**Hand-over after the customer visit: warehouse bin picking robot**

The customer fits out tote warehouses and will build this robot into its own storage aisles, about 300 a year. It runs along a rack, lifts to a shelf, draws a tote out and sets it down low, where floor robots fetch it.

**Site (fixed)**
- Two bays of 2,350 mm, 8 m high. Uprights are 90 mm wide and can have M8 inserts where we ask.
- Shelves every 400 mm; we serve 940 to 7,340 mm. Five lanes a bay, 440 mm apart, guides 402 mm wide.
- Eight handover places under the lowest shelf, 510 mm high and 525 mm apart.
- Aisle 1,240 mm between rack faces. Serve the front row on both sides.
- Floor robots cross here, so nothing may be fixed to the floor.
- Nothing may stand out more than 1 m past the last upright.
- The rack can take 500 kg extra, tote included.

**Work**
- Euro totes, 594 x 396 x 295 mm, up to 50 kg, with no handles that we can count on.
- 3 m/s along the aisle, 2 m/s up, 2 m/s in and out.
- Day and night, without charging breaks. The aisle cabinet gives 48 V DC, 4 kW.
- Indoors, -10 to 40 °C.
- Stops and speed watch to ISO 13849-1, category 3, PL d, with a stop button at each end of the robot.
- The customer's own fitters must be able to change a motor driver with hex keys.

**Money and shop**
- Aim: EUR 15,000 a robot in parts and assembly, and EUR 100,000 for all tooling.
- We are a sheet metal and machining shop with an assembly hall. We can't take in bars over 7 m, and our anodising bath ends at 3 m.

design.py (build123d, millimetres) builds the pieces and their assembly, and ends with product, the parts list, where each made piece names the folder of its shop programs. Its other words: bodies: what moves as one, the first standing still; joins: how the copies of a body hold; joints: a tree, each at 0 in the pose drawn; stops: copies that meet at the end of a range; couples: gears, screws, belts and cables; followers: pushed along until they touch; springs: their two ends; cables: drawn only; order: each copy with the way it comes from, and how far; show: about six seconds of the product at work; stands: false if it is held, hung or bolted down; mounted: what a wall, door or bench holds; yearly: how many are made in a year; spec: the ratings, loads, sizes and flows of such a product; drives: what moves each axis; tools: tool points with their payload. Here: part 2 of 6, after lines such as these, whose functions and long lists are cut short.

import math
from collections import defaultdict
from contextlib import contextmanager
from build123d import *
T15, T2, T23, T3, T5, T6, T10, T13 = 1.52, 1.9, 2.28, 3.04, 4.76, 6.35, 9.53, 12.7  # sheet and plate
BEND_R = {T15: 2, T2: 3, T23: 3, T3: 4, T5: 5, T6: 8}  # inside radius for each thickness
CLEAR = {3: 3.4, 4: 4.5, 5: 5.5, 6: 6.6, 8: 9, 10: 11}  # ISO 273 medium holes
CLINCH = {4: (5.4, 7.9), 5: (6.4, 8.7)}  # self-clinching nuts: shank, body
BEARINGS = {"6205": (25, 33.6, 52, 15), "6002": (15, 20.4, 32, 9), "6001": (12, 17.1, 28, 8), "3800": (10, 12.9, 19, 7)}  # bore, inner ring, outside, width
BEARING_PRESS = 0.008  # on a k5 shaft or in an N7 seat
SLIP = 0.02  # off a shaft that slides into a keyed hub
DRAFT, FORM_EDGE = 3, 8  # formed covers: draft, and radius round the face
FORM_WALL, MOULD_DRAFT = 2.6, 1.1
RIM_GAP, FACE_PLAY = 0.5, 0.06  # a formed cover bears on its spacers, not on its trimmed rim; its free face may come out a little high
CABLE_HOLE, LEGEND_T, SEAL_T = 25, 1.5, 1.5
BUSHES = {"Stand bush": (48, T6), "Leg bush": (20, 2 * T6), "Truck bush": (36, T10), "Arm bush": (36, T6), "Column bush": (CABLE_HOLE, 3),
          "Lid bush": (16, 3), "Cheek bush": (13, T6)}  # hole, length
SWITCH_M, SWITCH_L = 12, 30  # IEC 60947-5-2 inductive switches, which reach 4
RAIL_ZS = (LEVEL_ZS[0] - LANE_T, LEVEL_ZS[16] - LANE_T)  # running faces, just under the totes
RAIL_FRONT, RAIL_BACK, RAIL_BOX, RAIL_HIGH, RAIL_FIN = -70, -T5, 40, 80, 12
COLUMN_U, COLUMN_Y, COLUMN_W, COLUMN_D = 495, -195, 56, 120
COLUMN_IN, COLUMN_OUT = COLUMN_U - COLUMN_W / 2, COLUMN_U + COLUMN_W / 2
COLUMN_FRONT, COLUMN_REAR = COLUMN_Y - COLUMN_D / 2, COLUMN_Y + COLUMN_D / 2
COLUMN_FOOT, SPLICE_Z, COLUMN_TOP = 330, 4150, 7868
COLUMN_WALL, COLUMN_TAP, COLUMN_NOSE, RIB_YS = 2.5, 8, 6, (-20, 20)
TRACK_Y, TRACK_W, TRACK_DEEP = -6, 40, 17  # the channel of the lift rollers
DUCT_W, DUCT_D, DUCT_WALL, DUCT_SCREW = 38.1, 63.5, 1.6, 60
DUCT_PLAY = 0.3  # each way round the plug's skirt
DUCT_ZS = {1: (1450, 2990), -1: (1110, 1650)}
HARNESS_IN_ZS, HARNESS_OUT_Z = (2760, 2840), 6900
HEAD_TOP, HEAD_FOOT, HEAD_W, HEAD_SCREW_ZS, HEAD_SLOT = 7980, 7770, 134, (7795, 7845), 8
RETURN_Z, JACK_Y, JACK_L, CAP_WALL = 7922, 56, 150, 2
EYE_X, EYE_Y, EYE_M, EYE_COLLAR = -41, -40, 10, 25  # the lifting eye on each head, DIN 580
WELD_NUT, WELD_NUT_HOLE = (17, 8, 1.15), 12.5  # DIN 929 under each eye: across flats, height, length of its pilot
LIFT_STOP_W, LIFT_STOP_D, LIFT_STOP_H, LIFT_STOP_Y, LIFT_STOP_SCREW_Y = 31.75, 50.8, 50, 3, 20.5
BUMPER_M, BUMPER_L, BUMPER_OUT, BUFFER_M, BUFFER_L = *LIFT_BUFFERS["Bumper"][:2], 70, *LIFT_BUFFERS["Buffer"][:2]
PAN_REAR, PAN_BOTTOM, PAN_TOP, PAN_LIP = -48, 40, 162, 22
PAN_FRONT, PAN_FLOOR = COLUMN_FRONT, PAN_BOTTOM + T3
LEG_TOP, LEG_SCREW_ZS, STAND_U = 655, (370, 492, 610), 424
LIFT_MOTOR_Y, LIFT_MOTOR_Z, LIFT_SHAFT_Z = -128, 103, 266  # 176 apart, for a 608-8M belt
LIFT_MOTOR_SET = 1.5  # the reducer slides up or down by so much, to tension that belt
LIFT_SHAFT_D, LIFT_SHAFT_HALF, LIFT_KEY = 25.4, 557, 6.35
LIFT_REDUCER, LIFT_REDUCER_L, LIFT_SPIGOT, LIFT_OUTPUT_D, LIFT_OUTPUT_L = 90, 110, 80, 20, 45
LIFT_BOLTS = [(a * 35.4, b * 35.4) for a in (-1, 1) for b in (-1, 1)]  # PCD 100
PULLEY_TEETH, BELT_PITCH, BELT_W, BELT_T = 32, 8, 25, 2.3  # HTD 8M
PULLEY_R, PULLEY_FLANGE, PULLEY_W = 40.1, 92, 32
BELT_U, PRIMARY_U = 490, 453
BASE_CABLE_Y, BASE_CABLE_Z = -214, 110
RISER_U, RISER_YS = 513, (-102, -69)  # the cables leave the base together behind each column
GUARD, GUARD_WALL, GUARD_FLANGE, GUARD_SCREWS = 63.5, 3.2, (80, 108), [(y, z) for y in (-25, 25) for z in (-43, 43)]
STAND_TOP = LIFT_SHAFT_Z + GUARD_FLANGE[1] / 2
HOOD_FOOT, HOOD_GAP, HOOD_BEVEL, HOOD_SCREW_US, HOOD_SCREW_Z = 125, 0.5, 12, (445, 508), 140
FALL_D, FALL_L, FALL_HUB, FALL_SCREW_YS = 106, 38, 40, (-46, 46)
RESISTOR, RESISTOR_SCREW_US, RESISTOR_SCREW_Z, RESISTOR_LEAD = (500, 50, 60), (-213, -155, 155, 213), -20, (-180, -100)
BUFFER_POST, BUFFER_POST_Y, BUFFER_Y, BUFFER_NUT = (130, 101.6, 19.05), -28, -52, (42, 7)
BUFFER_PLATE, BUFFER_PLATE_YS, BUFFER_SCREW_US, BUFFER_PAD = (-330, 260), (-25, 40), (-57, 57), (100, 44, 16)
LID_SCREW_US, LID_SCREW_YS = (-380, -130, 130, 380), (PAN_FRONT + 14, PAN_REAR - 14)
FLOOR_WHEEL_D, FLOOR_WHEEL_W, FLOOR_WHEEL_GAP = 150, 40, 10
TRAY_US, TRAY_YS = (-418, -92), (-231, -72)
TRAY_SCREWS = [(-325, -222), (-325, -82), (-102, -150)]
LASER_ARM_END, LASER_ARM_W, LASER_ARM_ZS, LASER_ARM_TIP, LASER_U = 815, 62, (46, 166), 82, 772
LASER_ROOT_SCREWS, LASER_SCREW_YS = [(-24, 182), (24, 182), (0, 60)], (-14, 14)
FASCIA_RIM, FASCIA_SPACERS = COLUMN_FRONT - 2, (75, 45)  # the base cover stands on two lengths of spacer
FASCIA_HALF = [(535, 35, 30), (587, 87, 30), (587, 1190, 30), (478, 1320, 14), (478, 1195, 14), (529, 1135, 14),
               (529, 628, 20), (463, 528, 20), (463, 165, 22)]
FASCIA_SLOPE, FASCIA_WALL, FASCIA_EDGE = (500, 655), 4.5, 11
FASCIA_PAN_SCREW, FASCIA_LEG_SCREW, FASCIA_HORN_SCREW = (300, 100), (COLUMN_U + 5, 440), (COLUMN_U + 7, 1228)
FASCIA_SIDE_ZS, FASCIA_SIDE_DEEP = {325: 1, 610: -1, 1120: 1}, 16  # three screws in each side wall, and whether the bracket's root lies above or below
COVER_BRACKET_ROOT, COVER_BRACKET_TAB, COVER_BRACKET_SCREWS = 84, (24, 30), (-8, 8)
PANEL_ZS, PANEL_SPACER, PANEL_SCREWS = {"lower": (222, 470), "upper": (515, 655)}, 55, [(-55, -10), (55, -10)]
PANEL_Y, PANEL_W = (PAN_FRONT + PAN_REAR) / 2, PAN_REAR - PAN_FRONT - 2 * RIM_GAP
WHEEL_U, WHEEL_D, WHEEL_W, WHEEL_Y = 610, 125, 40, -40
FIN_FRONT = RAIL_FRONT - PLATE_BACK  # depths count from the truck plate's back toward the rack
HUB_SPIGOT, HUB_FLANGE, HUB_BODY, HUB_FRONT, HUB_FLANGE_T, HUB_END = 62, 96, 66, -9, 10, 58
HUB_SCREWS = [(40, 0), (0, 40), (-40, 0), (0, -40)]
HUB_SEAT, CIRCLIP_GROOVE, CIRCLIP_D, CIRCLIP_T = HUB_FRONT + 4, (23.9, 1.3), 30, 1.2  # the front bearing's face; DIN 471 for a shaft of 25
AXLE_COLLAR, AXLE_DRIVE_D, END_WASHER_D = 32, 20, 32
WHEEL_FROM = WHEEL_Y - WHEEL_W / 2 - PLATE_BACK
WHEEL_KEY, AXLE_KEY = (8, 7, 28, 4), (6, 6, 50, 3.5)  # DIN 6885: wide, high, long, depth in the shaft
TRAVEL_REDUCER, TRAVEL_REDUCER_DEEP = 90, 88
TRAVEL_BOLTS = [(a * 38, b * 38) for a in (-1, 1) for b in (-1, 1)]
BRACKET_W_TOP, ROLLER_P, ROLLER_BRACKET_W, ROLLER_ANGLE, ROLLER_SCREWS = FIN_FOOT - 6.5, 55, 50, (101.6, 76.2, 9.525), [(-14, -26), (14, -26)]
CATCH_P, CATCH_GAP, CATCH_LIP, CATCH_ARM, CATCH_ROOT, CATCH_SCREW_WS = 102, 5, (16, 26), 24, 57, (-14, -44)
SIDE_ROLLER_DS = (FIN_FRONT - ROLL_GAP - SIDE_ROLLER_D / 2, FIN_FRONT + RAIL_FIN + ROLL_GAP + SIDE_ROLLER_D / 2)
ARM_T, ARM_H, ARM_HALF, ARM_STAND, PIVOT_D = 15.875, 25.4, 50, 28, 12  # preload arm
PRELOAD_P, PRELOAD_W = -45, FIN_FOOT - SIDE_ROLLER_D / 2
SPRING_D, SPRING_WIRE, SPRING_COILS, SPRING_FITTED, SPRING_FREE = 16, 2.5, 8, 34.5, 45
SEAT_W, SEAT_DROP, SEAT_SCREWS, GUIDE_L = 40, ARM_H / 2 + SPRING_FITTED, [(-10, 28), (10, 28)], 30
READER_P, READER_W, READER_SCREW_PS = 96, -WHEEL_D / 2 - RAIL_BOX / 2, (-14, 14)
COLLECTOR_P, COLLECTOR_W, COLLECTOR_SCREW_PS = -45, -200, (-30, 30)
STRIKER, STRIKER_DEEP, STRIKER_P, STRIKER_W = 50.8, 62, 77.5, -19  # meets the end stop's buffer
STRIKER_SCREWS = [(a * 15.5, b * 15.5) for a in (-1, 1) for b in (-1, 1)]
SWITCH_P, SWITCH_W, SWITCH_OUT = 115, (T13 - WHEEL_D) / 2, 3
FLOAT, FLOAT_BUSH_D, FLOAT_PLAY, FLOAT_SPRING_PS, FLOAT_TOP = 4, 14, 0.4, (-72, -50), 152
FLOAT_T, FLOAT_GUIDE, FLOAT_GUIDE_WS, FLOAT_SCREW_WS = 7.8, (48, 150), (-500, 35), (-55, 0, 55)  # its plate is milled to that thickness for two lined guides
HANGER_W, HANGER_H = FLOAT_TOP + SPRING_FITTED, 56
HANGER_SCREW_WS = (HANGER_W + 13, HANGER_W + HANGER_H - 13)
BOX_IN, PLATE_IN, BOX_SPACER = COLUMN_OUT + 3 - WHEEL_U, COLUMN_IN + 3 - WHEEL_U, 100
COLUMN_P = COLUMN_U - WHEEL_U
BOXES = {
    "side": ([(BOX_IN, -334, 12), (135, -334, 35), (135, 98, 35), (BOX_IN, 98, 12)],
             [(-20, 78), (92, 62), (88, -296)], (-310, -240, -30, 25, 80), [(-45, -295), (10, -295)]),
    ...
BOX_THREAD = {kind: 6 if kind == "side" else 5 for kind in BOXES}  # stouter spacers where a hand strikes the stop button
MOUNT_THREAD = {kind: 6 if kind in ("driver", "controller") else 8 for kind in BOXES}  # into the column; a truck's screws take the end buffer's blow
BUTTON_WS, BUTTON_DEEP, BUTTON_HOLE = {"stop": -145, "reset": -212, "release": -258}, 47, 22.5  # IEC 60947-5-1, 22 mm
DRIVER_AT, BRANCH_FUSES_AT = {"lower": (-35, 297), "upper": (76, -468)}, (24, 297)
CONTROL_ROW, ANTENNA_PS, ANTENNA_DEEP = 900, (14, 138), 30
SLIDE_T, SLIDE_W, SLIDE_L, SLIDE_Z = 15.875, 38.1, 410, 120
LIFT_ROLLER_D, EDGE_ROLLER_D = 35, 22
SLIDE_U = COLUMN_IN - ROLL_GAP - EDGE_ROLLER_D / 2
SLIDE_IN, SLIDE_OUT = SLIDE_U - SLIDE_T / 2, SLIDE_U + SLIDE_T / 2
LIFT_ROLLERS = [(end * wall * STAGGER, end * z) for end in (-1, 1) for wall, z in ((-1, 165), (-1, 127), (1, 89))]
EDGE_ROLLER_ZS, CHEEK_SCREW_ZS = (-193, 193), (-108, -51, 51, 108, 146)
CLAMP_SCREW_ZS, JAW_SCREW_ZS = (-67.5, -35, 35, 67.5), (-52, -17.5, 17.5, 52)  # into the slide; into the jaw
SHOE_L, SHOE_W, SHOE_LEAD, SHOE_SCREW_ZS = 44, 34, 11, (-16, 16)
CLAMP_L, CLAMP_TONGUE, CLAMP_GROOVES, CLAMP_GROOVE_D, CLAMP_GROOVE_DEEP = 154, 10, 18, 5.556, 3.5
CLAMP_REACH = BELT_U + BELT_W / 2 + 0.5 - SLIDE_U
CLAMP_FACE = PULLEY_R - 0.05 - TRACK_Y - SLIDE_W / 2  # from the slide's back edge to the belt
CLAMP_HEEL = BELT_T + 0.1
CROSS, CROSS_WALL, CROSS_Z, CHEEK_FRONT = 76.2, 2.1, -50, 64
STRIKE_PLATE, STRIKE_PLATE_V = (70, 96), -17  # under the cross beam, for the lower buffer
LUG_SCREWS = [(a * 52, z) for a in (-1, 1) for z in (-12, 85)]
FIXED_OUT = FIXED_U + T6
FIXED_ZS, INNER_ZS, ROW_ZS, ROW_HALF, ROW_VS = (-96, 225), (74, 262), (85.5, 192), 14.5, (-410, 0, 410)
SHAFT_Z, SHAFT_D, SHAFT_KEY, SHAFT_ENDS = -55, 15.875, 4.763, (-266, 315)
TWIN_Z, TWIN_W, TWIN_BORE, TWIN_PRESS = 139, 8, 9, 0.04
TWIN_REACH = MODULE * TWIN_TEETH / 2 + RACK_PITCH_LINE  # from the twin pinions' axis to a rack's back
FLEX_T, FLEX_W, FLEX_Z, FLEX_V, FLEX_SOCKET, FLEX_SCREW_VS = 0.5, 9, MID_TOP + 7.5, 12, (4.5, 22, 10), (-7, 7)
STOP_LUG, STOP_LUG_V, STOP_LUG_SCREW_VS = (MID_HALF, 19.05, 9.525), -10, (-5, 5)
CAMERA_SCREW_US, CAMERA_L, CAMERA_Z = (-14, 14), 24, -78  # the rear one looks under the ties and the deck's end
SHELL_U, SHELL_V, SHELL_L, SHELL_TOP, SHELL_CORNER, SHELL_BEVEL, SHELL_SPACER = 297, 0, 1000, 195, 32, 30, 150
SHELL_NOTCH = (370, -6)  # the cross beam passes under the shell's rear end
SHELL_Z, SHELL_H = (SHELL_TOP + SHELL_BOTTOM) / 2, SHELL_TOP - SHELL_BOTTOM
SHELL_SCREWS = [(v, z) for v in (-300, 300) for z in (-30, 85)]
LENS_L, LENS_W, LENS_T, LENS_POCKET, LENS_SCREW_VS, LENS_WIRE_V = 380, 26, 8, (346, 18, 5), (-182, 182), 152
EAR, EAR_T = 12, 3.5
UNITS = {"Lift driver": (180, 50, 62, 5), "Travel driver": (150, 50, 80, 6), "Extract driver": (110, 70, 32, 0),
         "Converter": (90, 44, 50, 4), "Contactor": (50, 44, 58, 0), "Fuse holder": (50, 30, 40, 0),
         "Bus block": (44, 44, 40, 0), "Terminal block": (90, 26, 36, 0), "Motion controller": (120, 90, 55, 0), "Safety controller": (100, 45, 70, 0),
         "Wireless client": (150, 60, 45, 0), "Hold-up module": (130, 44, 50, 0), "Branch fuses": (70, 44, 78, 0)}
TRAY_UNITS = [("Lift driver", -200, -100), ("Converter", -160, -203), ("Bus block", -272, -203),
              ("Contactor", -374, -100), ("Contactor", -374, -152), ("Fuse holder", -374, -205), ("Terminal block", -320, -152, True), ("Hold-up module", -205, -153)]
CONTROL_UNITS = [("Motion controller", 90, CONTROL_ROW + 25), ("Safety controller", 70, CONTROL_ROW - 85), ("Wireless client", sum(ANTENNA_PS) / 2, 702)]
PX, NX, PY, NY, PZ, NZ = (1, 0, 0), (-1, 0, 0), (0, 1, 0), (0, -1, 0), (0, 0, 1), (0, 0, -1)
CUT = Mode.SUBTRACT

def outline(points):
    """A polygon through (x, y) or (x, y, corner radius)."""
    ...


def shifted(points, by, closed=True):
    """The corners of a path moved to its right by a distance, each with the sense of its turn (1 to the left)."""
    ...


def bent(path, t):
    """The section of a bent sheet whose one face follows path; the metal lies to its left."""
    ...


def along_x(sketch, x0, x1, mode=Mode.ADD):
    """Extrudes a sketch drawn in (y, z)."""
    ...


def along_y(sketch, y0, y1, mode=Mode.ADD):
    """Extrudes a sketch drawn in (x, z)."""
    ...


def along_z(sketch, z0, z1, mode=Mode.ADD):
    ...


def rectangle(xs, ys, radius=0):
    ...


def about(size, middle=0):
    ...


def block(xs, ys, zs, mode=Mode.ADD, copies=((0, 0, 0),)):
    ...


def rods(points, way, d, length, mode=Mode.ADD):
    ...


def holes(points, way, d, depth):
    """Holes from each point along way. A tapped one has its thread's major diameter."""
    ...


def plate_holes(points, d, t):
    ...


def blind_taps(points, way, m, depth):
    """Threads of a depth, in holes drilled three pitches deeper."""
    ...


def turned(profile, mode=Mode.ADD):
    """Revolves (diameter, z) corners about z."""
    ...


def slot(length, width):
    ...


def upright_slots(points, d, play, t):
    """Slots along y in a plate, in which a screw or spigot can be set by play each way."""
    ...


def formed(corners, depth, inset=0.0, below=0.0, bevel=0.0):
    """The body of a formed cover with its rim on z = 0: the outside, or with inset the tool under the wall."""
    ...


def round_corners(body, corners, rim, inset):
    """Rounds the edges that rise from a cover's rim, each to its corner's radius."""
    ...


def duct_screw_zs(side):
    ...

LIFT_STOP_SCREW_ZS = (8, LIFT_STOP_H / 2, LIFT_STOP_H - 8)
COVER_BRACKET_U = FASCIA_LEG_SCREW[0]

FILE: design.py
def make_duct(side):
    """A harness duct for a column's outer face; x is the world's."""
    z0, z1 = DUCT_ZS[side]
    with BuildPart() as duct:
        block(about(DUCT_W), about(DUCT_D), (0, z1 - z0))
        block(about(DUCT_W - 2 * DUCT_WALL), about(DUCT_D - 2 * DUCT_WALL), (0, z1 - z0), CUT)
        holes([(-side * DUCT_W / 2, RIB_YS[0], z - z0) for z in duct_screw_zs(side)], (side, 0, 0), CLEAR[6], DUCT_WALL)
        holes([(side * DUCT_W / 2, RIB_YS[0], z - z0) for z in duct_screw_zs(side)], (-side, 0, 0), 13, DUCT_WALL)  # for screw and key
        if side > 0:
            holes([(-DUCT_W / 2, 0, z - z0) for z in HARNESS_IN_ZS], PX, CABLE_HOLE + 5, DUCT_WALL)
    return duct.part


def make_duct_plug():
    with BuildPart() as plug:
        along_z(rectangle(about(DUCT_W), about(DUCT_D), 3), 0, 25)
        block(about(DUCT_W - 2 * (DUCT_WALL + DUCT_PLAY)), about(DUCT_D - 2 * (DUCT_WALL + DUCT_PLAY)), (-15, 0))
        block(about(DUCT_W - 8), about(DUCT_D - 8), (-15, 22), CUT)
    return plug.part


def make_head_bracket():
    """Slides up the column's outer face (x = 0) on its slots to tension the belt."""
    top, foot = HEAD_TOP - RETURN_Z, HEAD_FOOT - RETURN_Z
    with BuildPart() as bracket:
        along_y(bent([(T6, foot), (T6, top), (1.5 - COLUMN_W, top)], T6), *about(HEAD_W))
        for y in (-HEAD_W / 2, HEAD_W / 2):
            along_x(outline([(y, foot), (math.copysign(36, y), foot), (y, foot + 100)]), 0, T6, CUT)
        for y, z in [(y, z) for y in RIB_YS for z in HEAD_SCREW_ZS]:
            along_x(Pos(y, z - RETURN_Z) * Rot(0, 0, 90) * slot(2 * HEAD_SLOT + CLEAR[6], CLEAR[6]), 0, T6, CUT)
        holes([(0, 0, 0)], PX, CLEAR[10], T6)
        holes([(-COLUMN_W / 2, y, top) for y in (-JACK_Y, JACK_Y)], NZ, 6, T6)
        holes([(EYE_X, EYE_Y, top)], NZ, WELD_NUT_HOLE, T6)
    return bracket.part


def head_cap_body(wall):
    """The room under the head cap, or with a wall its outside; the side toward the head bracket is open."""
    top, foot, half, inner = HEAD_TOP - RETURN_Z + wall, COLUMN_TOP - RETURN_Z, HEAD_W / 2 + 0.5 + wall, -COLUMN_W - 0.5 - wall
    rings = []
    for z in (foot, top):
        grow = (top - z) * math.tan(math.radians(MOULD_DRAFT))
        x, y, open_side = inner - grow, half + grow, T6 + grow + (not wall)
        rings.append(Plane.XY.offset(z) * outline([(open_side, -y), (open_side, y), (x, y, 3 + wall), (x, -y, 3 + wall)]))
    with BuildPart() as body:
        loft(rings, ruled=True)
        fillet([e for e in body.edges().group_by(Axis.Z)[-1] if e.center().X < T6 - 1], 1 + wall)
    return body.part


def make_head_cap():
    """Hides the return pulley; its origin is the head bracket's."""
    with BuildPart() as cap:
        add(head_cap_body(CAP_WALL))
        add(head_cap_body(0), mode=CUT)
        holes([(-COLUMN_W / 2, y, HEAD_TOP - RETURN_Z) for y in (-JACK_Y, JACK_Y)], PZ, CLEAR[6], CAP_WALL)
        holes([(EYE_X, EYE_Y, HEAD_TOP - RETURN_Z)], PZ, EYE_COLLAR + 1, CAP_WALL)  # the eye seats on the bracket
    return cap.part


RETURN_SEAT = COLUMN_OUT - BELT_U - BEARINGS["6002"][3]  # from the head bracket to the first bearing
HEAD_AXLE_L = RETURN_SEAT + 2 * BEARINGS["6002"][3] + 0.1  # the screw clamps the axle, not the bearings
HEAD_AXLE = [(10.5, 0), (39, 0), (40, 0.5), (40, 13.5), (39, 14), (20, 14), (20, RETURN_SEAT), (15.01, RETURN_SEAT),
             (15.01, HEAD_AXLE_L - 0.3), (14.4, HEAD_AXLE_L), (10.5, HEAD_AXLE_L)]


def make_head_axle():
    with BuildPart() as axle:
        turned(HEAD_AXLE)
    return axle.part


PULLEY_TREAD, RETURN_BORE, RETURN_LIP = BELT_W + 1, BEARINGS["6002"][2] - BEARING_PRESS, BEARINGS["6002"][3]
RETURN_BLANK = [(27, -PULLEY_W / 2), (PULLEY_FLANGE, -PULLEY_W / 2), (PULLEY_FLANGE, PULLEY_W / 2), (RETURN_BORE + 1, PULLEY_W / 2),
                (RETURN_BORE, PULLEY_W / 2 - 0.5), (RETURN_BORE, -RETURN_LIP), (27, -RETURN_LIP)]
RETURN_GROOVE = (33.7, 1.3)  # DIN 472 for a bore of 32


def make_return_pulley():
    """A plain flanged pulley; two 6002 bearings go in from +z against a lip, and a circlip closes the bore behind them."""
    groove_d, groove_w = RETURN_GROOVE
    with BuildPart() as pulley:
        turned(RETURN_BLANK)
        holes([(0, 0, RETURN_LIP)], PZ, groove_d, groove_w)
        turned([(d, z) for d, zs in ((2 * PULLEY_R, about(PULLEY_TREAD)), (PULLEY_FLANGE, about(PULLEY_TREAD)[::-1])) for z in zs], CUT)
    return pulley.part


def make_lift_stop():
    with BuildPart() as stop:
        block(about(LIFT_STOP_W), about(LIFT_STOP_D, LIFT_STOP_Y), (0, LIFT_STOP_H))
        holes([(-LIFT_STOP_W / 2, LIFT_STOP_SCREW_Y, z) for z in LIFT_STOP_SCREW_ZS], PX, CLEAR[6], LIFT_STOP_W)
        plate_holes([(0, TRACK_Y)], BUMPER_M, LIFT_STOP_H)
    return stop.part


# ================================================================ base; its plates are drawn in the mast's (y, z)
FLOOR_ARM_Y = PAN_FRONT + T3
FLOOR_WHEEL_Y = FLOOR_ARM_Y + ARM_STAND + ARM_T + FLOOR_WHEEL_GAP + FLOOR_WHEEL_W / 2
FLANGE_BEARINGS = {"Lift": (LIFT_SHAFT_D, 76, 8, 60, 25), "Cross": (SHAFT_D, 63.5, 6, 43, 18)}  # bore, bolt centres (PFL205, PFL203), bolt, housing, high


def make_base_pan():
    """A lipped channel between the legs, which holds the lift drive and the power electrics."""
    with BuildPart() as pan:
        along_x(bent([(PAN_FRONT + PAN_LIP, PAN_TOP), (PAN_FRONT, PAN_TOP), (PAN_FRONT, PAN_BOTTOM), (PAN_REAR, PAN_BOTTOM),
                      (PAN_REAR, PAN_TOP), (PAN_REAR - PAN_LIP, PAN_TOP)], T3), -COLUMN_OUT, COLUMN_OUT)
        along_z(rectangle(about(FLOOR_WHEEL_D), about(FLOOR_WHEEL_W + 10, FLOOR_WHEEL_Y), 6), PAN_BOTTOM, PAN_FLOOR, CUT)
        holes([(u, y, PAN_TOP) for u in LID_SCREW_US for y in LID_SCREW_YS], NZ, CLINCH[4][0], T3)
        holes([(u, y, PAN_BOTTOM) for u, y in TRAY_SCREWS], PZ, CLINCH[5][0], T3)
        holes([(s * FASCIA_PAN_SCREW[0], PAN_FRONT, FASCIA_PAN_SCREW[1]) for s in (-1, 1)], PY, CLINCH[5][0], T3)
        for y, way in ((PAN_FRONT, PY), (PAN_REAR, NY)):
            holes([(s * u, y, HOOD_SCREW_Z) for s in (-1, 1) for u in HOOD_SCREW_US], way, CLINCH[4][0], T3)
        holes([(2 * ARM_HALF, PAN_FRONT, FLOOR_WHEEL_D / 2)], PY, CLEAR[8], T3)
        holes([(0, PAN_REAR, FLOOR_WHEEL_D / 2)], NY, 16, T3)  # the floor wheel's screw and its key go in here
        holes([(ARM_HALF - x, PAN_FRONT, FLOOR_WHEEL_D / 2 + SEAT_DROP - z) for x, z in SEAT_SCREWS], PY, CLEAR[6], T3)
        with BuildSketch(Plane.XZ.offset(-PAN_REAR)):  # vents behind the driver and the motor
            with Locations(*[(u, (PAN_BOTTOM + PAN_TOP) / 2) for u in (-260, 260)]), GridLocations(80, 18, 3, 3):
                SlotOverall(60, 6)
        extrude(amount=T3, mode=CUT)
    return pan.part


LEG_WINDOW_ZS = ((235, 318), (355, 457), (590, 640))  # behind the panels


def make_leg():
    centres, bolt = FLANGE_BEARINGS["Lift"][1:3]
    with BuildPart() as leg:
        along_z(rectangle((PAN_FRONT, PAN_REAR), (PAN_BOTTOM, LEG_TOP), 6), 0, T6)
        plate_holes([(COLUMN_Y + y, z) for y in RIB_YS for z in LEG_SCREW_ZS], CLEAR[6], T6)
        plate_holes([(COLUMN_Y, LIFT_SHAFT_Z)], 36, T6)
        plate_holes([(COLUMN_Y + y, LIFT_SHAFT_Z) for y in about(centres)], CLEAR[bolt], T6)
        plate_holes([(LIFT_MOTOR_Y + y, LIFT_MOTOR_Z + z) for y, z in LIFT_BOLTS], 13, T6)  # the driver reaches the reducer's screws here
        plate_holes([(BASE_CABLE_Y, BASE_CABLE_Z)], BUSHES["Leg bush"][0], T6)
        for zs in LEG_WINDOW_ZS:
            along_z(rectangle((COLUMN_REAR + 2, PAN_REAR - 18), zs, 12), 0, T6, CUT)
        plate_holes([(BASE_CABLE_Y + y, z) for y, z in LASER_ROOT_SCREWS], 6, T6)
        plate_holes([(PANEL_Y + y, sum(zs) / 2 + z) for zs in PANEL_ZS.values() for y, z in PANEL_SCREWS], 5, T6)
    return leg.part


def make_stand():
    """A bulkhead in the pan: it carries the shaft guard and the reducer or the fall catch, and closes the belts' bay."""
    front, rear, under, over = PAN_FRONT + T3 + 0.2, PAN_REAR - T3 - 0.2, PAN_TOP - T3 - 0.2, PAN_TOP + 4
    lips, edges = (PAN_FRONT + PAN_LIP + 1, PAN_REAR - PAN_LIP - 1), (PAN_FRONT + HOOD_GAP, PAN_REAR - HOOD_GAP)
    with BuildPart() as stand:
        along_z(outline([(front, PAN_FLOOR, 6), (rear, PAN_FLOOR, 6), (rear, under, 6), (lips[1], under), (lips[1], over), (edges[1], over, 3),
                         (edges[1], STAND_TOP - HOOD_BEVEL, 3), (edges[1] - HOOD_BEVEL, STAND_TOP, 3), (edges[0], STAND_TOP, 3), (edges[0], over, 3),
                         (lips[0], over), (lips[0], under), (front, under, 6)]), 0, T6)
        upright_slots([(LIFT_MOTOR_Y, LIFT_MOTOR_Z)], LIFT_SPIGOT + 0.4, LIFT_MOTOR_SET, T6)
        upright_slots([(LIFT_MOTOR_Y + y, LIFT_MOTOR_Z + z) for y, z in LIFT_BOLTS], CLEAR[6], LIFT_MOTOR_SET, T6)
        plate_holes([(BASE_CABLE_Y, BASE_CABLE_Z)], BUSHES["Stand bush"][0], T6)
        plate_holes([(COLUMN_Y, LIFT_SHAFT_Z)], 36, T6)
        plate_holes([(COLUMN_Y + y, LIFT_SHAFT_Z + z) for y, z in GUARD_SCREWS], 6, T6)
        plate_holes([(COLUMN_Y + y, LIFT_SHAFT_Z) for y in FALL_SCREW_YS], CLEAR[6], T6)
        plate_holes([(y, HOOD_SCREW_Z) for y in (front, rear)], 12, T6)  # it slides in past the belt guard's clinch nuts
    return stand.part

def make_belt_guard(side):
    """A hood over the pulleys between stand and leg; it slides off inward, by its notches for the belt and the cables."""
    top, end = STAND_TOP + HOOD_GAP, COLUMN_OUT - HOOD_GAP
    notches = [(BELT_U - BELT_W / 2 - 4, about(13, COLUMN_Y + y)) for y in (-PULLEY_R, PULLEY_R)] + [(RISER_U - 8, RISER_YS)]
    with BuildPart() as hood:
        along_x(bent([(PAN_FRONT, HOOD_FOOT), (PAN_FRONT, top), (PAN_REAR - HOOD_BEVEL, top), (PAN_REAR, top - HOOD_BEVEL), (PAN_REAR, HOOD_FOOT)], T15),
                *sorted((side * STAND_U, side * end)))
        for u, ys in notches:
            along_z(rectangle(sorted((side * u, side * (end + 5))), ys, 3), top, top + T15, CUT)
        for y, way in ((PAN_FRONT, NY), (PAN_REAR, PY)):
            holes([(side * u, y, HOOD_SCREW_Z) for u in HOOD_SCREW_US], way, CLEAR[4], T15)
    return hood.part


def make_lid():
    with BuildPart() as lid:
        along_z(rectangle(about(2 * STAND_U - 2), (PAN_FRONT + 3, PAN_REAR - 3), 3), 0, T15)
        plate_holes([(u, y) for u in LID_SCREW_US for y in LID_SCREW_YS], CLEAR[4], T15)
        plate_holes([RESISTOR_LEAD], BUSHES["Lid bush"][0], T15)
    return lid.part


def ears(unit, x, y, upright=False):
    """The two screw holes of an electrical unit that stands at (x, y)."""
    return [(x, y + e) if upright else (x + e, y) for e in about(UNITS[unit][0] + EAR)]


def make_tray():
    with BuildPart() as tray:
        along_z(rectangle(TRAY_US, TRAY_YS, 5), 0, T5)
        plate_holes(TRAY_SCREWS, CLEAR[5], T5)
        plate_holes([p for unit in TRAY_UNITS for p in ears(*unit)], 4, T5)
    return tray.part


GUARD_HALF = STAND_U - T5


def make_guard_tube():
    with BuildPart() as tube:
        along_x(rectangle(about(GUARD), about(GUARD), 2 * GUARD_WALL), -GUARD_HALF, GUARD_HALF)
        along_x(rectangle(about(GUARD - 2 * GUARD_WALL), about(GUARD - 2 * GUARD_WALL), GUARD_WALL), -GUARD_HALF, GUARD_HALF, CUT)
        for s in (-1, 1):
            holes([(u, s * GUARD / 2, RESISTOR_SCREW_Z) for u in RESISTOR_SCREW_US], (0, -s, 0), CLEAR[5], GUARD_WALL)
    return tube.part


def make_guard_flange():
    with BuildPart() as flange:
        along_z(rectangle(about(GUARD_FLANGE[0]), about(GUARD_FLANGE[1]), 10), 0, T5)
        plate_holes([(0, 0)], 36, T5)
        plate_holes(GUARD_SCREWS, CLEAR[6], T5)
    return flange.part


def make_buffer_post():
    length, wide, high = BUFFER_POST
    with BuildPart() as post:
        block(about(length), about(wide, BUFFER_POST_Y), (0, high))
        blind_taps([(u, 0, high) for u in BUFFER_SCREW_US], NZ, 4, 10)
        plate_holes([(0, BUFFER_Y)], BUFFER_M, high)
    return post.part


def make_buffer_plate():
    """The flat shield over the shaft guard; it carries the pad that ends the buffer's stroke."""
    with BuildPart() as plate:
        along_y(bent([(BUFFER_PLATE[0], -18), (BUFFER_PLATE[0] + 20, 0), (BUFFER_PLATE[1], 0)], T3), *BUFFER_PLATE_YS)
        plate_holes([(u, 0) for u in BUFFER_SCREW_US], CLEAR[4], T3)
    return plate.part


def lift_keyways():
    """From and to along the shaft: each runs out at an end, so that its key goes in behind the pulleys."""
    return [(-LIFT_SHAFT_HALF, PULLEY_W / 2 - PRIMARY_U), (PRIMARY_U - PULLEY_W / 2, LIFT_SHAFT_HALF)]


def cut_keyways(ways, d, key):
    """Keyways on +z of a shaft along x, half a key deep, with the cutter's round end."""
    for a, b in ways:
        along_z(Pos((a + b) / 2, 0) * slot(b - a + key, key), d / 2 - key / 2, d / 2, CUT)


def make_lift_shaft():
    with BuildPart() as shaft:
        rods([(-LIFT_SHAFT_HALF, 0, 0)], PX, LIFT_SHAFT_D, 2 * LIFT_SHAFT_HALF)
        cut_keyways(lift_keyways(), LIFT_SHAFT_D, LIFT_KEY)
    return shaft.part


LASER_ARM_L = LASER_ARM_END - COLUMN_OUT - 2 * T6


def make_laser_side():
    """One of the two tapered sides of a laser arm; it starts at the root plate."""
    low, top = LASER_ARM_ZS
    with BuildPart() as side:
        along_y(outline([(0, low), (45, low), (170, LASER_ARM_TIP), (LASER_ARM_L, LASER_ARM_TIP, 1), (LASER_ARM_L, top, BEND_R[T3] + T3), (0, top)]), *about(T2))
    return side.part


def make_laser_top():
    """The strip between a laser arm's sides, bent down over its tip."""
    top, laser = LASER_ARM_ZS[1], LASER_U - COLUMN_OUT - 2 * T6
    with BuildPart() as strip:
        along_y(bent([(LASER_ARM_L, LASER_ARM_TIP), (LASER_ARM_L, top), (0, top)], T3), *about(LASER_ARM_W - 2 * T2))
        holes([(laser, y, top) for y in LASER_SCREW_YS], NZ, CLEAR[4], T3)
        holes([(laser - 12, 0, top)], NZ, 12, T3)
    return strip.part


def make_laser_root():
    with BuildPart() as root:
        along_z(rectangle(about(LASER_ARM_W + 14), (PAN_BOTTOM, LASER_ROOT_SCREWS[0][1] + 12), 5), 0, T6)
        plate_holes(LASER_ROOT_SCREWS, CLEAR[6], T6)
        plate_holes([(0, BASE_CABLE_Z)], BUSHES["Leg bush"][0] + 1, T6)
    return root.part


# ================================================================ formed covers, each with its rim on z = 0
FASCIA = FASCIA_HALF + [(-u, z, r) for u, z, r in FASCIA_HALF[::-1]]
FASCIA_DEEP = [spacer + FASCIA_WALL - (COLUMN_FRONT - FASCIA_RIM) for spacer in FASCIA_SPACERS]
FASCIA_SCREWS = [(FASCIA_PAN_SCREW, 0), (FASCIA_LEG_SCREW, 0), (FASCIA_HORN_SCREW, 1)]
FASCIA_U = max(u for u, _, _ in FASCIA_HALF)


def fascia_side_screws():
    return [on_wall(s * FASCIA_U, z, FASCIA_SIDE_DEEP, (s, 0)) for s in (-1, 1) for z in FASCIA_SIDE_ZS]


def fascia_body(inset=0.0, below=0.0):
    """The U of the base cover: deep below, with slim horns above."""
    slope, (deep, slim) = math.tan(math.radians(DRAFT)), (d - inset for d in FASCIA_DEEP)
    rings = [[(x, y, z) for x, y, _ in shifted(FASCIA, -z * slope - inset)] for z in (-below, deep + 5)]
    low, high = (z - 0.1 * inset for z in FASCIA_SLOPE)
    with BuildPart() as body:
        loft([Plane.XY.offset(ring[0][2]) * outline([p[:2] for p in ring]) for ring in rings], ruled=True)
        round_corners(body, FASCIA, rings[0], inset)
        along_x(outline([(0, deep), (low, deep, 60 - inset), (high, slim, 60 + inset), (1400, slim), (1400, deep + 10), (0, deep + 10)]), -700, 700, CUT)
        edges = [e for f in body.faces() if f.normal_at().Z > 0.7 for e in f.edges()]
        fillet([e for e in edges if edges.count(e) == 1], FASCIA_EDGE - inset)
    return body.part


def make_fascia():
    with BuildPart() as cover:
        add(fascia_body())
        add(fascia_body(FASCIA_WALL, 2), mode=CUT)
        holes([(s * u, z, FASCIA_DEEP[level]) for (u, z), level in FASCIA_SCREWS for s in (-1, 1)], NZ, CLEAR[5], FASCIA_WALL)
        for at, normal in fascia_side_screws():
            holes([Vector(at) + Vector(normal)], tuple(-Vector(normal)), CLEAR[6], FASCIA_WALL + 2)  # wide, for the cover is placed by its front screws
    return cover.part


def cover_bracket_tab():
    """The point where a side screw passes the outer face of its bracket's tab, and that face's normal."""
    outside, normal = map(Vector, on_wall(FASCIA_U - COVER_BRACKET_U, 0, FASCIA_SIDE_DEEP, (1, 0)))
    return outside + (0, 0, COLUMN_FRONT - FASCIA_RIM) - normal * FASCIA_WALL * normal.X, normal


def make_cover_bracket(hand):
    """Reaches from a column's front, inside the base cover, to its side wall."""
    (wide, high), root, (at, normal), lean = COVER_BRACKET_TAB, COVER_BRACKET_ROOT, cover_bracket_tab(), math.tan(math.radians(DRAFT))
    reach = at.X + at.Z * lean
    blank = [(-8, root - 16, 3), (42, 9, 5), (42, -wide / 2, 3), (reach + 5, -wide / 2, 0), (reach + 5, wide / 2, 0), (66, wide / 2, 5), (9, root + 16, 3), (-8, root + 16, 3)]
    with BuildPart() as bracket:
        along_y(bent([(-10, 0), (reach, 0), (reach - high * lean, high)], T3), *about(3 * root))
        along_z(outline([(x, hand * y, r) for x, y, r in blank][::hand]), -1, high + 1, Mode.INTERSECT)
        plate_holes([(0, hand * root + y) for y in COVER_BRACKET_SCREWS], CLEAR[5], T3)
        holes([at], tuple(-normal), CLINCH[5][0], T3)
    return bracket.part


def cover_shell(corners, depth, bevel=0.0, gap=0.0):
    add(formed(corners, depth, below=-gap, bevel=bevel))
    add(formed(corners, depth, FORM_WALL, 2, bevel), mode=CUT)


def panel_form(which):
    high = PANEL_ZS[which][1] - PANEL_ZS[which][0]
    return [(a * PANEL_W / 2, b * high / 2, 12) for a, b in ((-1, -1), (1, -1), (1, 1), (-1, 1))], PANEL_SPACER + FORM_WALL


def make_panel(which):
    """A grey panel on a leg of the base."""
    corners, depth = panel_form(which)
    with BuildPart() as panel:
        cover_shell(corners, depth, gap=RIM_GAP)
        holes([(y, z, depth) for y, z in PANEL_SCREWS], NZ, CLEAR[5], FORM_WALL)
    return panel.part


def box_form(kind, side):
    return [(side * p, w, r) for p, w, r in BOXES[kind][0]][::side], BOX_SPACER + FORM_WALL


def on_wall(p, w, deep, out):
    """A point on a cover's drafted wall, deep above the rim point (p, w), and the wall's outward normal."""
    lean = math.radians(DRAFT)
    return ((p - out[0] * deep * math.tan(lean), w - out[1] * deep * math.tan(lean), deep),
            (out[0] * math.cos(lean), out[1] * math.cos(lean), math.sin(lean)))


RISER_P, DUCT_P = -45, COLUMN_OUT + DUCT_W / 2 - WHEEL_U
NOTCH_W, NOTCH_DEEP, NOTCH_ACROSS, NOTCH_R, NOTCH_IN = 25, 75, 42, 10, 5  # the cut's middle lies inside the rim, for the wall leans in


def wall_holes(kind, side):
    """(point, normal, diameter) of each hole for a button or an antenna in a black cover's walls."""
    low, outer = min(c[1] for c in BOXES[kind][0]), max(c[0] for c in BOXES[kind][0])
    found = {"side": [(outer, w, BUTTON_DEEP, (1, 0), BUTTON_HOLE) for w in BUTTON_WS.values()],
             "controller": [(p, low, ANTENNA_DEEP, (0, -1), 10.5) for p in ANTENNA_PS]}.get(kind, [])
    return [(*on_wall(side * p, w, deep, (side * out[0], out[1])), d) for p, w, deep, out, d in found]


def notches(kind, side):
    """The outlines of the notches in a black cover's rim, by which it lifts off over its cables"""
    corners, at_duct = BOXES[kind][0], DUCT_P + 7
    low, high = min(c[1] for c in corners) + NOTCH_IN, max(c[1] for c in corners) - NOTCH_IN
    found = {"side": [(RISER_P if side > 0 else at_duct, high, 0)], "driver": [(RISER_P, low, 0), (at_duct, high, 0)], "controller": [(at_duct, low, 0)],
             "drive top": [(BOX_IN + NOTCH_IN, HARNESS_OUT_Z - RAIL_ZS[1] - WHEEL_D / 2 + 6, 90)]
             + [(corners[1][0] - NOTCH_IN, DRIVER_AT["upper"][1] + w, 90) for w in (-45, 45)]}.get(kind, [])
    return [Pos(side * p, w) * Rot(0, 0, turn) * rectangle(about(NOTCH_W), about(NOTCH_ACROSS), NOTCH_R) for p, w, turn in found]


def make_box_cover(kind, side):
    corners, depth = box_form(kind, side)
    with BuildPart() as cover:
        cover_shell(corners, depth, gap=RIM_GAP)
        holes([(side * p, w, depth) for p, w in BOXES[kind][1]], NZ, CLEAR[BOX_THREAD[kind]], FORM_WALL)
        for at, normal, d in wall_holes(kind, side):
            holes([Vector(at) + Vector(normal)], tuple(-Vector(normal)), d, FORM_WALL + 8)
        for notch in notches(kind, side):
            along_z(notch, 0, NOTCH_DEEP, CUT)
    return cover.part


SHELL_DEEP = FIXED_OUT + SHELL_SPACER + FORM_WALL - SHELL_U


def shell_corners(side):
    """The outline that is formed; its rear end is trimmed off, so that the shell slides off to the front."""
    x, y, c, (notch_x, notch_y) = SHELL_L / 2, SHELL_H / 2, SHELL_CORNER, (SHELL_NOTCH[0] - SHELL_V, SHELL_NOTCH[1] - SHELL_Z)
    corners = [(c - x, -y), (notch_x, -y), (notch_x, notch_y), (x + 50, notch_y), (x + 50, y), (c - x, y), (-x, y - c), (-x, c - y)]
    return [(side * a, b) for a, b in corners][::side]


def make_shell(side):
    """An orange side of the carriage."""
    with BuildPart() as shell:
        cover_shell(shell_corners(side), SHELL_DEEP, SHELL_BEVEL)
        block((side * SHELL_L / 2, side * SHELL_L), about(2 * SHELL_H), (0, SHELL_DEEP + 1), CUT)
        holes([(x, y, SHELL_DEEP) for x, y in SHELL_SCREWS], NZ, CLEAR[5], FORM_WALL)
        holes([(v, 0, SHELL_DEEP) for v in LENS_SCREW_VS], NZ, CLEAR[3], FORM_WALL)
        holes([(LENS_WIRE_V, 0, SHELL_DEEP)], NZ, 7, FORM_WALL)
    return shell.part


# ================================================================ trucks
FLOAT_STRIP = (PLATE_IN, BOX_IN - 1.5), (BOXES["drive top"][0][0][1], FLOAT_TOP)  # the milled face that lies over the column


def make_box_plate(kind):
    """The plate behind a black cover, in (p, w). Those at the rails carry a wheel."""
    corners, spacers, screws, cable_holes = BOXES[kind]
    rim = [(PLATE_IN, w, 6) if p == BOX_IN else (p, w, r) for p, w, r in corners]
    if kind == "drive top":  # with a tab for the upper travel driver, and a notch round the lift's limit switch
        rim[1:3] = [(36, -598, 12), (106, -560, 12), (106, -275, 12)]
        rim[-1:] = [(-96, FLOAT_TOP, 6), (-96, 120, 6), (PLATE_IN, 120, 6)]
    if kind == "idler top":
        rim[:1] = [(PLATE_IN, -462, 6), (0, -462, 12)]
    t = T5 if kind in ("driver", "controller") else T10
    with BuildPart() as plate:
        along_z(outline(rim), 0, t)
        if kind == "drive top":
            block(*FLOAT_STRIP, (FLOAT_T, t), CUT)
            upright_slots([(COLUMN_P, w) for w in screws], FLOAT_BUSH_D + FLOAT_PLAY, FLOAT - FLOAT_PLAY / 2, t)
            blind_taps([(p, FLOAT_TOP, t / 2) for p in FLOAT_SPRING_PS], NY, 6, 12)
        else:
            plate_holes([(COLUMN_P, w) for w in screws], CLEAR[MOUNT_THREAD[kind]], t)
        plate_holes(spacers, BOX_THREAD[kind], t)
        plate_holes(cable_holes, BUSHES["Truck bush"][0], t)
        if t == T10:
            plate_holes([(0, 0)], HUB_SPIGOT + 0.3, t)
            plate_holes(HUB_SCREWS + [(ROLLER_P + p, BRACKET_W_TOP + w) for p, w in ROLLER_SCREWS], 6, t)
            plate_holes([(CATCH_P, BRACKET_W_TOP + w) for w in CATCH_SCREW_WS], CLEAR[6], t)
            plate_holes([(STRIKER_P + p, STRIKER_W + w) for p, w in STRIKER_SCREWS], CLEAR[8], t)
        if kind in ("side", "drive top"):
            plate_holes(TRAVEL_BOLTS + [(PRELOAD_P + ARM_HALF + p, PRELOAD_W - SEAT_DROP + w) for p, w in SEAT_SCREWS], CLEAR[6], t)
            plate_holes([(PRELOAD_P - ARM_HALF, PRELOAD_W)], 8, t)
            plate_holes([(READER_P + p, READER_W) for p in READER_SCREW_PS], CLEAR[4], t)
            plate_holes([(READER_P, READER_W)], 13, t)
        if kind == "side":
            plate_holes([(COLLECTOR_P + p, COLLECTOR_W) for p in COLLECTOR_SCREW_PS], 6, t)
            plate_holes([(SWITCH_P, SWITCH_W)], SWITCH_M, t)
        if kind in ("driver", "drive top"):
            plate_holes(ears("Travel driver", *DRIVER_AT["lower" if kind == "driver" else "upper"], True), 4, t)
        if kind == "driver":
            plate_holes(ears("Branch fuses", *BRANCH_FUSES_AT, True), 4, t)
        if kind == "controller":
            plate_holes([p for unit in CONTROL_UNITS for p in ears(*unit)], 4, t)
    return plate.part


def make_hanger():
    """Stands on the column's back over the floating truck, in (p, w), and backs its springs"""
    end, top = FLOAT_SPRING_PS[-1] + 12, HANGER_W + HANGER_H
    with BuildPart() as hanger:
        along_z(outline([(PLATE_IN, HANGER_W, 3), (end, HANGER_W, 3), (end, HANGER_W + 22, 6), (2 * COLUMN_P - PLATE_IN, top, 6), (PLATE_IN, top, 6)]), 0, T10)
        plate_holes([(COLUMN_P, w) for w in HANGER_SCREW_WS], CLEAR[6], T10)
        blind_taps([(p, HANGER_W, T10 / 2) for p in FLOAT_SPRING_PS], PY, 6, 12)
    return hanger.part


FLOAT_BUSH_L = FLOAT_T + 2 * T15 + FLOAT_PLAY
FLOAT_BUSH = [(CLEAR[8], 0), (FLOAT_BUSH_D - 0.6, 0), (FLOAT_BUSH_D, 0.3), (FLOAT_BUSH_D, FLOAT_BUSH_L - 0.3), (FLOAT_BUSH_D - 0.6, FLOAT_BUSH_L),
              (CLEAR[8], FLOAT_BUSH_L)]


def make_float_bush():
    """Holds a keeper off the column by the plate, two liners and their play."""
    with BuildPart() as bush:
        turned(FLOAT_BUSH)
    return bush.part


def make_float_guide(t, hole):
    """The steel keeper behind the floating truck's plate, or one of the liners that hang on the bushes at each side of that plate"""
    with BuildPart() as guide:
        along_z(rectangle(about(FLOAT_GUIDE[0]), about(FLOAT_GUIDE[1]), 4), 0, t)
        plate_holes([(0, w) for w in FLOAT_SCREW_WS], hole, t)
    return guide.part


def make_float_keeper():
    return make_float_guide(T6, CLEAR[8])


def make_float_liner():
    return make_float_guide(T15, FLOAT_BUSH_D + 0.5)


def make_striker():
    with BuildPart() as striker:
        block(about(STRIKER), about(STRIKER), (0, STRIKER_DEEP))
        blind_taps([(p, w, 0) for p, w in STRIKER_SCREWS], PZ, 8, 17)
    return striker.part


BEARING_W, BEARING_D = BEARINGS["6205"][3], BEARINGS["6205"][2] - BEARING_PRESS
HUB_SHOULDER = 46
HUB = [(BEARING_D + 1, HUB_FRONT), (HUB_SPIGOT - 1, HUB_FRONT), (HUB_SPIGOT, HUB_FRONT + 0.5), (HUB_SPIGOT, 0), (HUB_FLANGE, 0), (HUB_FLANGE, HUB_FLANGE_T),
       (HUB_BODY, HUB_FLANGE_T), (HUB_BODY, HUB_END - 0.5), (HUB_BODY - 1, HUB_END), (BEARING_D + 1, HUB_END), (BEARING_D, HUB_END - 0.5),
       (BEARING_D, HUB_END - BEARING_W), (HUB_SHOULDER, HUB_END - BEARING_W), (HUB_SHOULDER, HUB_SEAT + BEARING_W),
       (BEARING_D, HUB_SEAT + BEARING_W), (BEARING_D, HUB_FRONT + 0.5)]


def make_hub():
    """Holds two 6205 bearings in N7 seats; its spigot centres it in the truck plate."""
    with BuildPart() as hub:
        turned(HUB)
        plate_holes(HUB_SCREWS, CLEAR[6], HUB_FLANGE_T)
    return hub.part


AXLE_D, AXLE_TAP = BEARINGS["6205"][0], 18
AXLE_KEY_AT, WHEEL_KEY_AT = -T10 - TRAVEL_REDUCER_DEEP / 2, WHEEL_FROM + WHEEL_W / 2


def axle_profile(driven):
    """The outside, from the reducer's end to the wheel's. An end with a washer stops short, so that this clamps; the reducer meets no shoulder."""
    journal, seat, drive, end = AXLE_D + 0.01, AXLE_D - SLIP, AXLE_DRIVE_D - SLIP, WHEEL_FROM + WHEEL_W - 0.5
    front, far = (HUB_FRONT if driven else HUB_SEAT) + 0.5, -T10 - TRAVEL_REDUCER_DEEP - COLLAR - 1
    start = [(drive - 1, far), (drive, far + 0.5), (drive, front)] if driven else []
    return start + [(journal - 1, front), (journal, front + 0.5), (journal, HUB_END), (AXLE_COLLAR, HUB_END), (AXLE_COLLAR, WHEEL_FROM),
                    (seat, WHEEL_FROM), (seat, end - 0.5), (seat - 1, end)]


def axle_keyways(driven):
    return [(WHEEL_KEY_AT, AXLE_D, WHEEL_KEY)] + [(AXLE_KEY_AT, AXLE_DRIVE_D, AXLE_KEY)] * driven


def make_axle(driven):
    profile = axle_profile(driven)
    (_, start), (_, end) = profile[0], profile[-1]
    with BuildPart() as axle:
        turned([(0, start), *profile, (0, end)])
        blind_taps([(0, 0, start)], PZ, 8, AXLE_TAP)  # on a driven axle, for a puller
        blind_taps([(0, 0, end)], NZ, 8, AXLE_TAP)
        if driven:
            d, wide = CIRCLIP_GROOVE
            turned([(d, HUB_SEAT - wide), (CIRCLIP_D, HUB_SEAT - wide), (CIRCLIP_D, HUB_SEAT), (d, HUB_SEAT)], CUT)
        for z, d, (wide, _, length, deep) in axle_keyways(driven):
            along_y(Pos(0, z) * Rot(0, 0, 90) * slot(length, wide), d / 2 - deep, d / 2, CUT)
    return axle.part


SPACER_D, SPACER_WALL, SPACER_L = 31.75, 3, HUB_END - HUB_SEAT - 2 * BEARING_W


def make_axle_spacer():
    with BuildPart() as spacer:
        rods([(0, 0, 0)], PZ, SPACER_D, SPACER_L)
        holes([(0, 0, 0)], PZ, SPACER_D - 2 * SPACER_WALL, SPACER_L)
    return spacer.part


def make_end_washer():
    with BuildPart() as washer:
        rods([(0, 0, 0)], PZ, END_WASHER_D, T5)
        plate_holes([(0, 0)], CLEAR[8], T5)
    return washer.part


def make_roller_bracket():
    """A length of angle that reaches under the rail's fin with two side rollers; its back is y = 0, and z points down from its top."""
    reach, drop, t = ROLLER_ANGLE
    with BuildPart() as bracket:
        along_x(outline([(0, 0), (reach, 0), (reach, t), (t, t), (t, drop), (0, drop)]), *about(ROLLER_BRACKET_W))
        holes([(p, 0, -w) for p, w in ROLLER_SCREWS], PY, CLEAR[6], t)
        plate_holes([(0, y) for y in SIDE_ROLLER_DS], 8, t)
    return bracket.part


def make_catch_plate():
    """Stands on edge on the truck plate (x = 0) and hooks behind the rail's fin, should a roller fail."""
    lip, (thick, high) = FIN_FRONT + RAIL_FIN + CATCH_GAP, CATCH_LIP
    with BuildPart() as catch:
        along_z(outline([(0, 0), (0, -CATCH_ROOT), (25, -CATCH_ROOT, 8), (lip + thick, -CATCH_ARM, 8), (lip + thick, high, 4), (lip, high, 4), (lip, 0, 4)]), *about(T13))
        blind_taps([(0, w, 0) for w in CATCH_SCREW_WS], PX, 6, 14)
    return catch.part


def arm_places(floor):
    """Where spring and roller sit on a sprung arm. The floor wheel sits at the end, for the travel that the rails' sag asks of it."""
    return (0, ARM_HALF) if floor else (ARM_HALF, ARM_HALF / 2)


def make_preload_arm(floor=False):
    """A lever with its pivot at -x."""
    spring, roller = arm_places(floor)
    with BuildPart() as arm:
        block(about(2 * ARM_HALF + ARM_H), (0, ARM_T), about(ARM_H))
        holes([(-ARM_HALF, 0, 0)], PY, PIVOT_D, ARM_T)
        holes([(roller, 0, 0)], PY, 8, ARM_T)
        holes([(spring, ARM_T / 2, -ARM_H / 2)], PZ, 6, ARM_H)
    return arm.part


PIVOT_L = ARM_STAND + ARM_T + 0.2
PIVOT_BUSH = [(8.4, 0), (19, 0), (20, 0.5), (20, ARM_STAND), (PIVOT_D - 0.06, ARM_STAND), (PIVOT_D - 0.06, PIVOT_L - 0.3), (PIVOT_D - 0.66, PIVOT_L), (8.4, PIVOT_L)]


def make_pivot_bush():
    with BuildPart() as bush:
        turned(PIVOT_BUSH)
    return bush.part


def make_spring():
    with BuildPart() as spring:
        rods([(0, 0, 0)], PZ, SPRING_D, SPRING_FITTED)
        holes([(0, 0, 0)], PZ, SPRING_D - 2 * SPRING_WIRE, SPRING_FITTED)
    return spring.part


def make_spring_seat():
    with BuildPart() as seat:
        along_x(bent([(0, 39), (0, -T6), (ARM_STAND + ARM_T + 6, -T6)], T6), *about(SEAT_W))
        holes([(p, 0, w) for p, w in SEAT_SCREWS], PY, 6, T6)
        holes([(0, ARM_STAND + ARM_T / 2, 0)], NZ, 6, T6)
    return seat.part

# ================================================================ carriage
def make_slide_bar():
    """Carries ten rollers, the belt clamp and, on the right, the collector shoe; it serves either side."""
    with BuildPart() as bar:
        block(about(SLIDE_T), about(SLIDE_W), about(SLIDE_L))
        holes([(-SLIDE_T / 2, y, z) for y, z in LIFT_ROLLERS], PX, 10, SLIDE_T)
        holes([(-SLIDE_T / 2, 0, z) for z in CHEEK_SCREW_ZS], PX, 8, SLIDE_T)
        holes([(-SLIDE_T / 2, 0, z) for z in SHOE_SCREW_ZS], PX, CLEAR[4], SLIDE_T)
        holes([(-SLIDE_T / 2, 0, 0)], PX, SHOE_LEAD, SLIDE_T)
        for way in (1, -1):
            blind_taps([(0, -way * SLIDE_W / 2, z) for z in EDGE_ROLLER_ZS], (0, way, 0), 8, 12)
        blind_taps([(0, SLIDE_W / 2, z) for z in CLAMP_SCREW_ZS], NY, 6, 14)
    return bar.part


CLAMP_HEEL_END = BELT_U - BELT_W / 2 - 4 - SLIDE_U
CLAMP_JAW = [(-SLIDE_T / 2, 0), (SLIDE_T / 2, 0), (SLIDE_T / 2, CLAMP_FACE - CLAMP_TONGUE, 2), (CLAMP_REACH, CLAMP_FACE - CLAMP_TONGUE, 1),
             (CLAMP_REACH, CLAMP_FACE), (CLAMP_HEEL_END, CLAMP_FACE), (CLAMP_HEEL_END, CLAMP_FACE + CLAMP_HEEL), (-SLIDE_T / 2, CLAMP_FACE + CLAMP_HEEL)]
CLAMP_GROOVE_ZS = [(k - (CLAMP_GROOVES - 1) / 2) * BELT_PITCH for k in range(CLAMP_GROOVES)]
CLAMP_GROOVE_FROM = CLAMP_HEEL_END + 0.5 + CLAMP_GROOVE_D / 2


def make_clamp_jaw():
    """Reaches from the slide into the column; each end of the belt lies with nine teeth in its grooves."""
    with BuildPart() as jaw:
        along_z(outline(CLAMP_JAW), *about(CLAMP_L))
        for z in CLAMP_GROOVE_ZS:
            along_y(Pos((CLAMP_GROOVE_FROM + CLAMP_REACH) / 2, z) * slot(CLAMP_REACH - CLAMP_GROOVE_FROM + CLAMP_GROOVE_D, CLAMP_GROOVE_D),
                    CLAMP_FACE - CLAMP_GROOVE_DEEP, CLAMP_FACE, CUT)
        holes([(0, 0, z) for z in CLAMP_SCREW_ZS], PY, CLEAR[6], CLAMP_FACE + CLAMP_HEEL)
        blind_taps([(0, CLAMP_FACE + CLAMP_HEEL, z) for z in JAW_SCREW_ZS], NY, 6, 15)
    return jaw.part


def make_clamp_plate():
    with BuildPart() as plate:
        along_y(rectangle((-SLIDE_T / 2 - 2, CLAMP_REACH), about(CLAMP_L), 2), 0, T6)
        holes([(0, 0, z) for z in CLAMP_SCREW_ZS + JAW_SCREW_ZS], PY, CLEAR[6], T6)
    return plate.part


CROSS_HALF = SLIDE_IN - T6


def make_cross_beam():
    with BuildPart() as beam:
        along_x(rectangle(about(CROSS), about(CROSS), 2 * CROSS_WALL), -CROSS_HALF, CROSS_HALF)
        along_x(rectangle(about(CROSS - 2 * CROSS_WALL), about(CROSS - 2 * CROSS_WALL), CROSS_WALL), -CROSS_HALF, CROSS_HALF, CUT)
        holes([(u, CROSS / 2, CAMERA_Z - CROSS_Z) for u in CAMERA_SCREW_US], NY, 4, CROSS_WALL)
    return beam.part


def make_strike_plate():
    with BuildPart() as plate:
        along_z(rectangle(about(STRIKE_PLATE[0]), about(STRIKE_PLATE[1]), 6), 0, T6)
    return plate.part


def make_cheek():
    """Ends the cross beam and lies on a slide bar; the belt clamp passes its rear edge, so it widens to the front. The origin is the beam's axis."""
    half, rise, edge = CROSS / 2 + 6, SLIDE_Z - CROSS_Z, SLIDE_W / 2 - 0.5
    top = rise + CHEEK_SCREW_ZS[-1] + 14
    with BuildPart() as cheek:
        along_z(outline([(-half, -half, 4), (half, -half, 4), (half, half, 4), (edge, half + 6, 6), (edge, top, 8), (-edge, top, 8),
                         (-CHEEK_FRONT, rise + CHEEK_SCREW_ZS[1], 40), (-CHEEK_FRONT, 0, 40)]), 0, T6)
        plate_holes([(0, rise + z) for z in CHEEK_SCREW_ZS], CLEAR[8], T6)
        plate_holes([(0, rise + z) for z in SHOE_SCREW_ZS], CLEAR[4], T6)
        plate_holes([(0, rise)], BUSHES["Cheek bush"][0], T6)
        along_z(rectangle(about(CROSS - 10), about(EDGE_ROLLER_D + 4, rise + EDGE_ROLLER_ZS[0]), 2), 0, T6, CUT)  # clears the lower edge rollers
    return cheek.part


def make_lug():
    with BuildPart() as lug:
        along_z(rectangle(about(132), (-CROSS / 2 - 8, 100), 8), 0, T6)
        along_z(rectangle(about(CROSS + 0.1), about(CROSS + 0.1), 2 * CROSS_WALL), 0, T6, CUT)
        plate_holes(LUG_SCREWS, CLEAR[8], T6)
    return lug.part


FIXED_RACK_Z = TWIN_Z - TWIN_REACH
ROWS = [(v, z) for v in ROW_VS for z in ROW_ZS]
INNER_ROWS = ROWS + [(v / 2, z) for v, z in ROWS if v]  # at half the pitch on the inner arm, which its steel rack bows in cold and heat
STOP_LUG_SCREWS, FLEX_SCREWS = [STOP_LUG_V + v for v in STOP_LUG_SCREW_VS], [FLEX_V + v for v in FLEX_SCREW_VS]
PASS_AT = (140, -60)  # cables cross the carriage here
FIXED_WINDOWS = [(vs, (126, 176)) for vs in ((-475, -320), (-280, -30), (30, 280), (320, 475))]
FIXED_WINDOWS += [((-385, -320), (-70, 70)), ((-280, -230), (-70, 70)), ((-65, 45), (35, 70)), ((185, 280), (0, 70))]
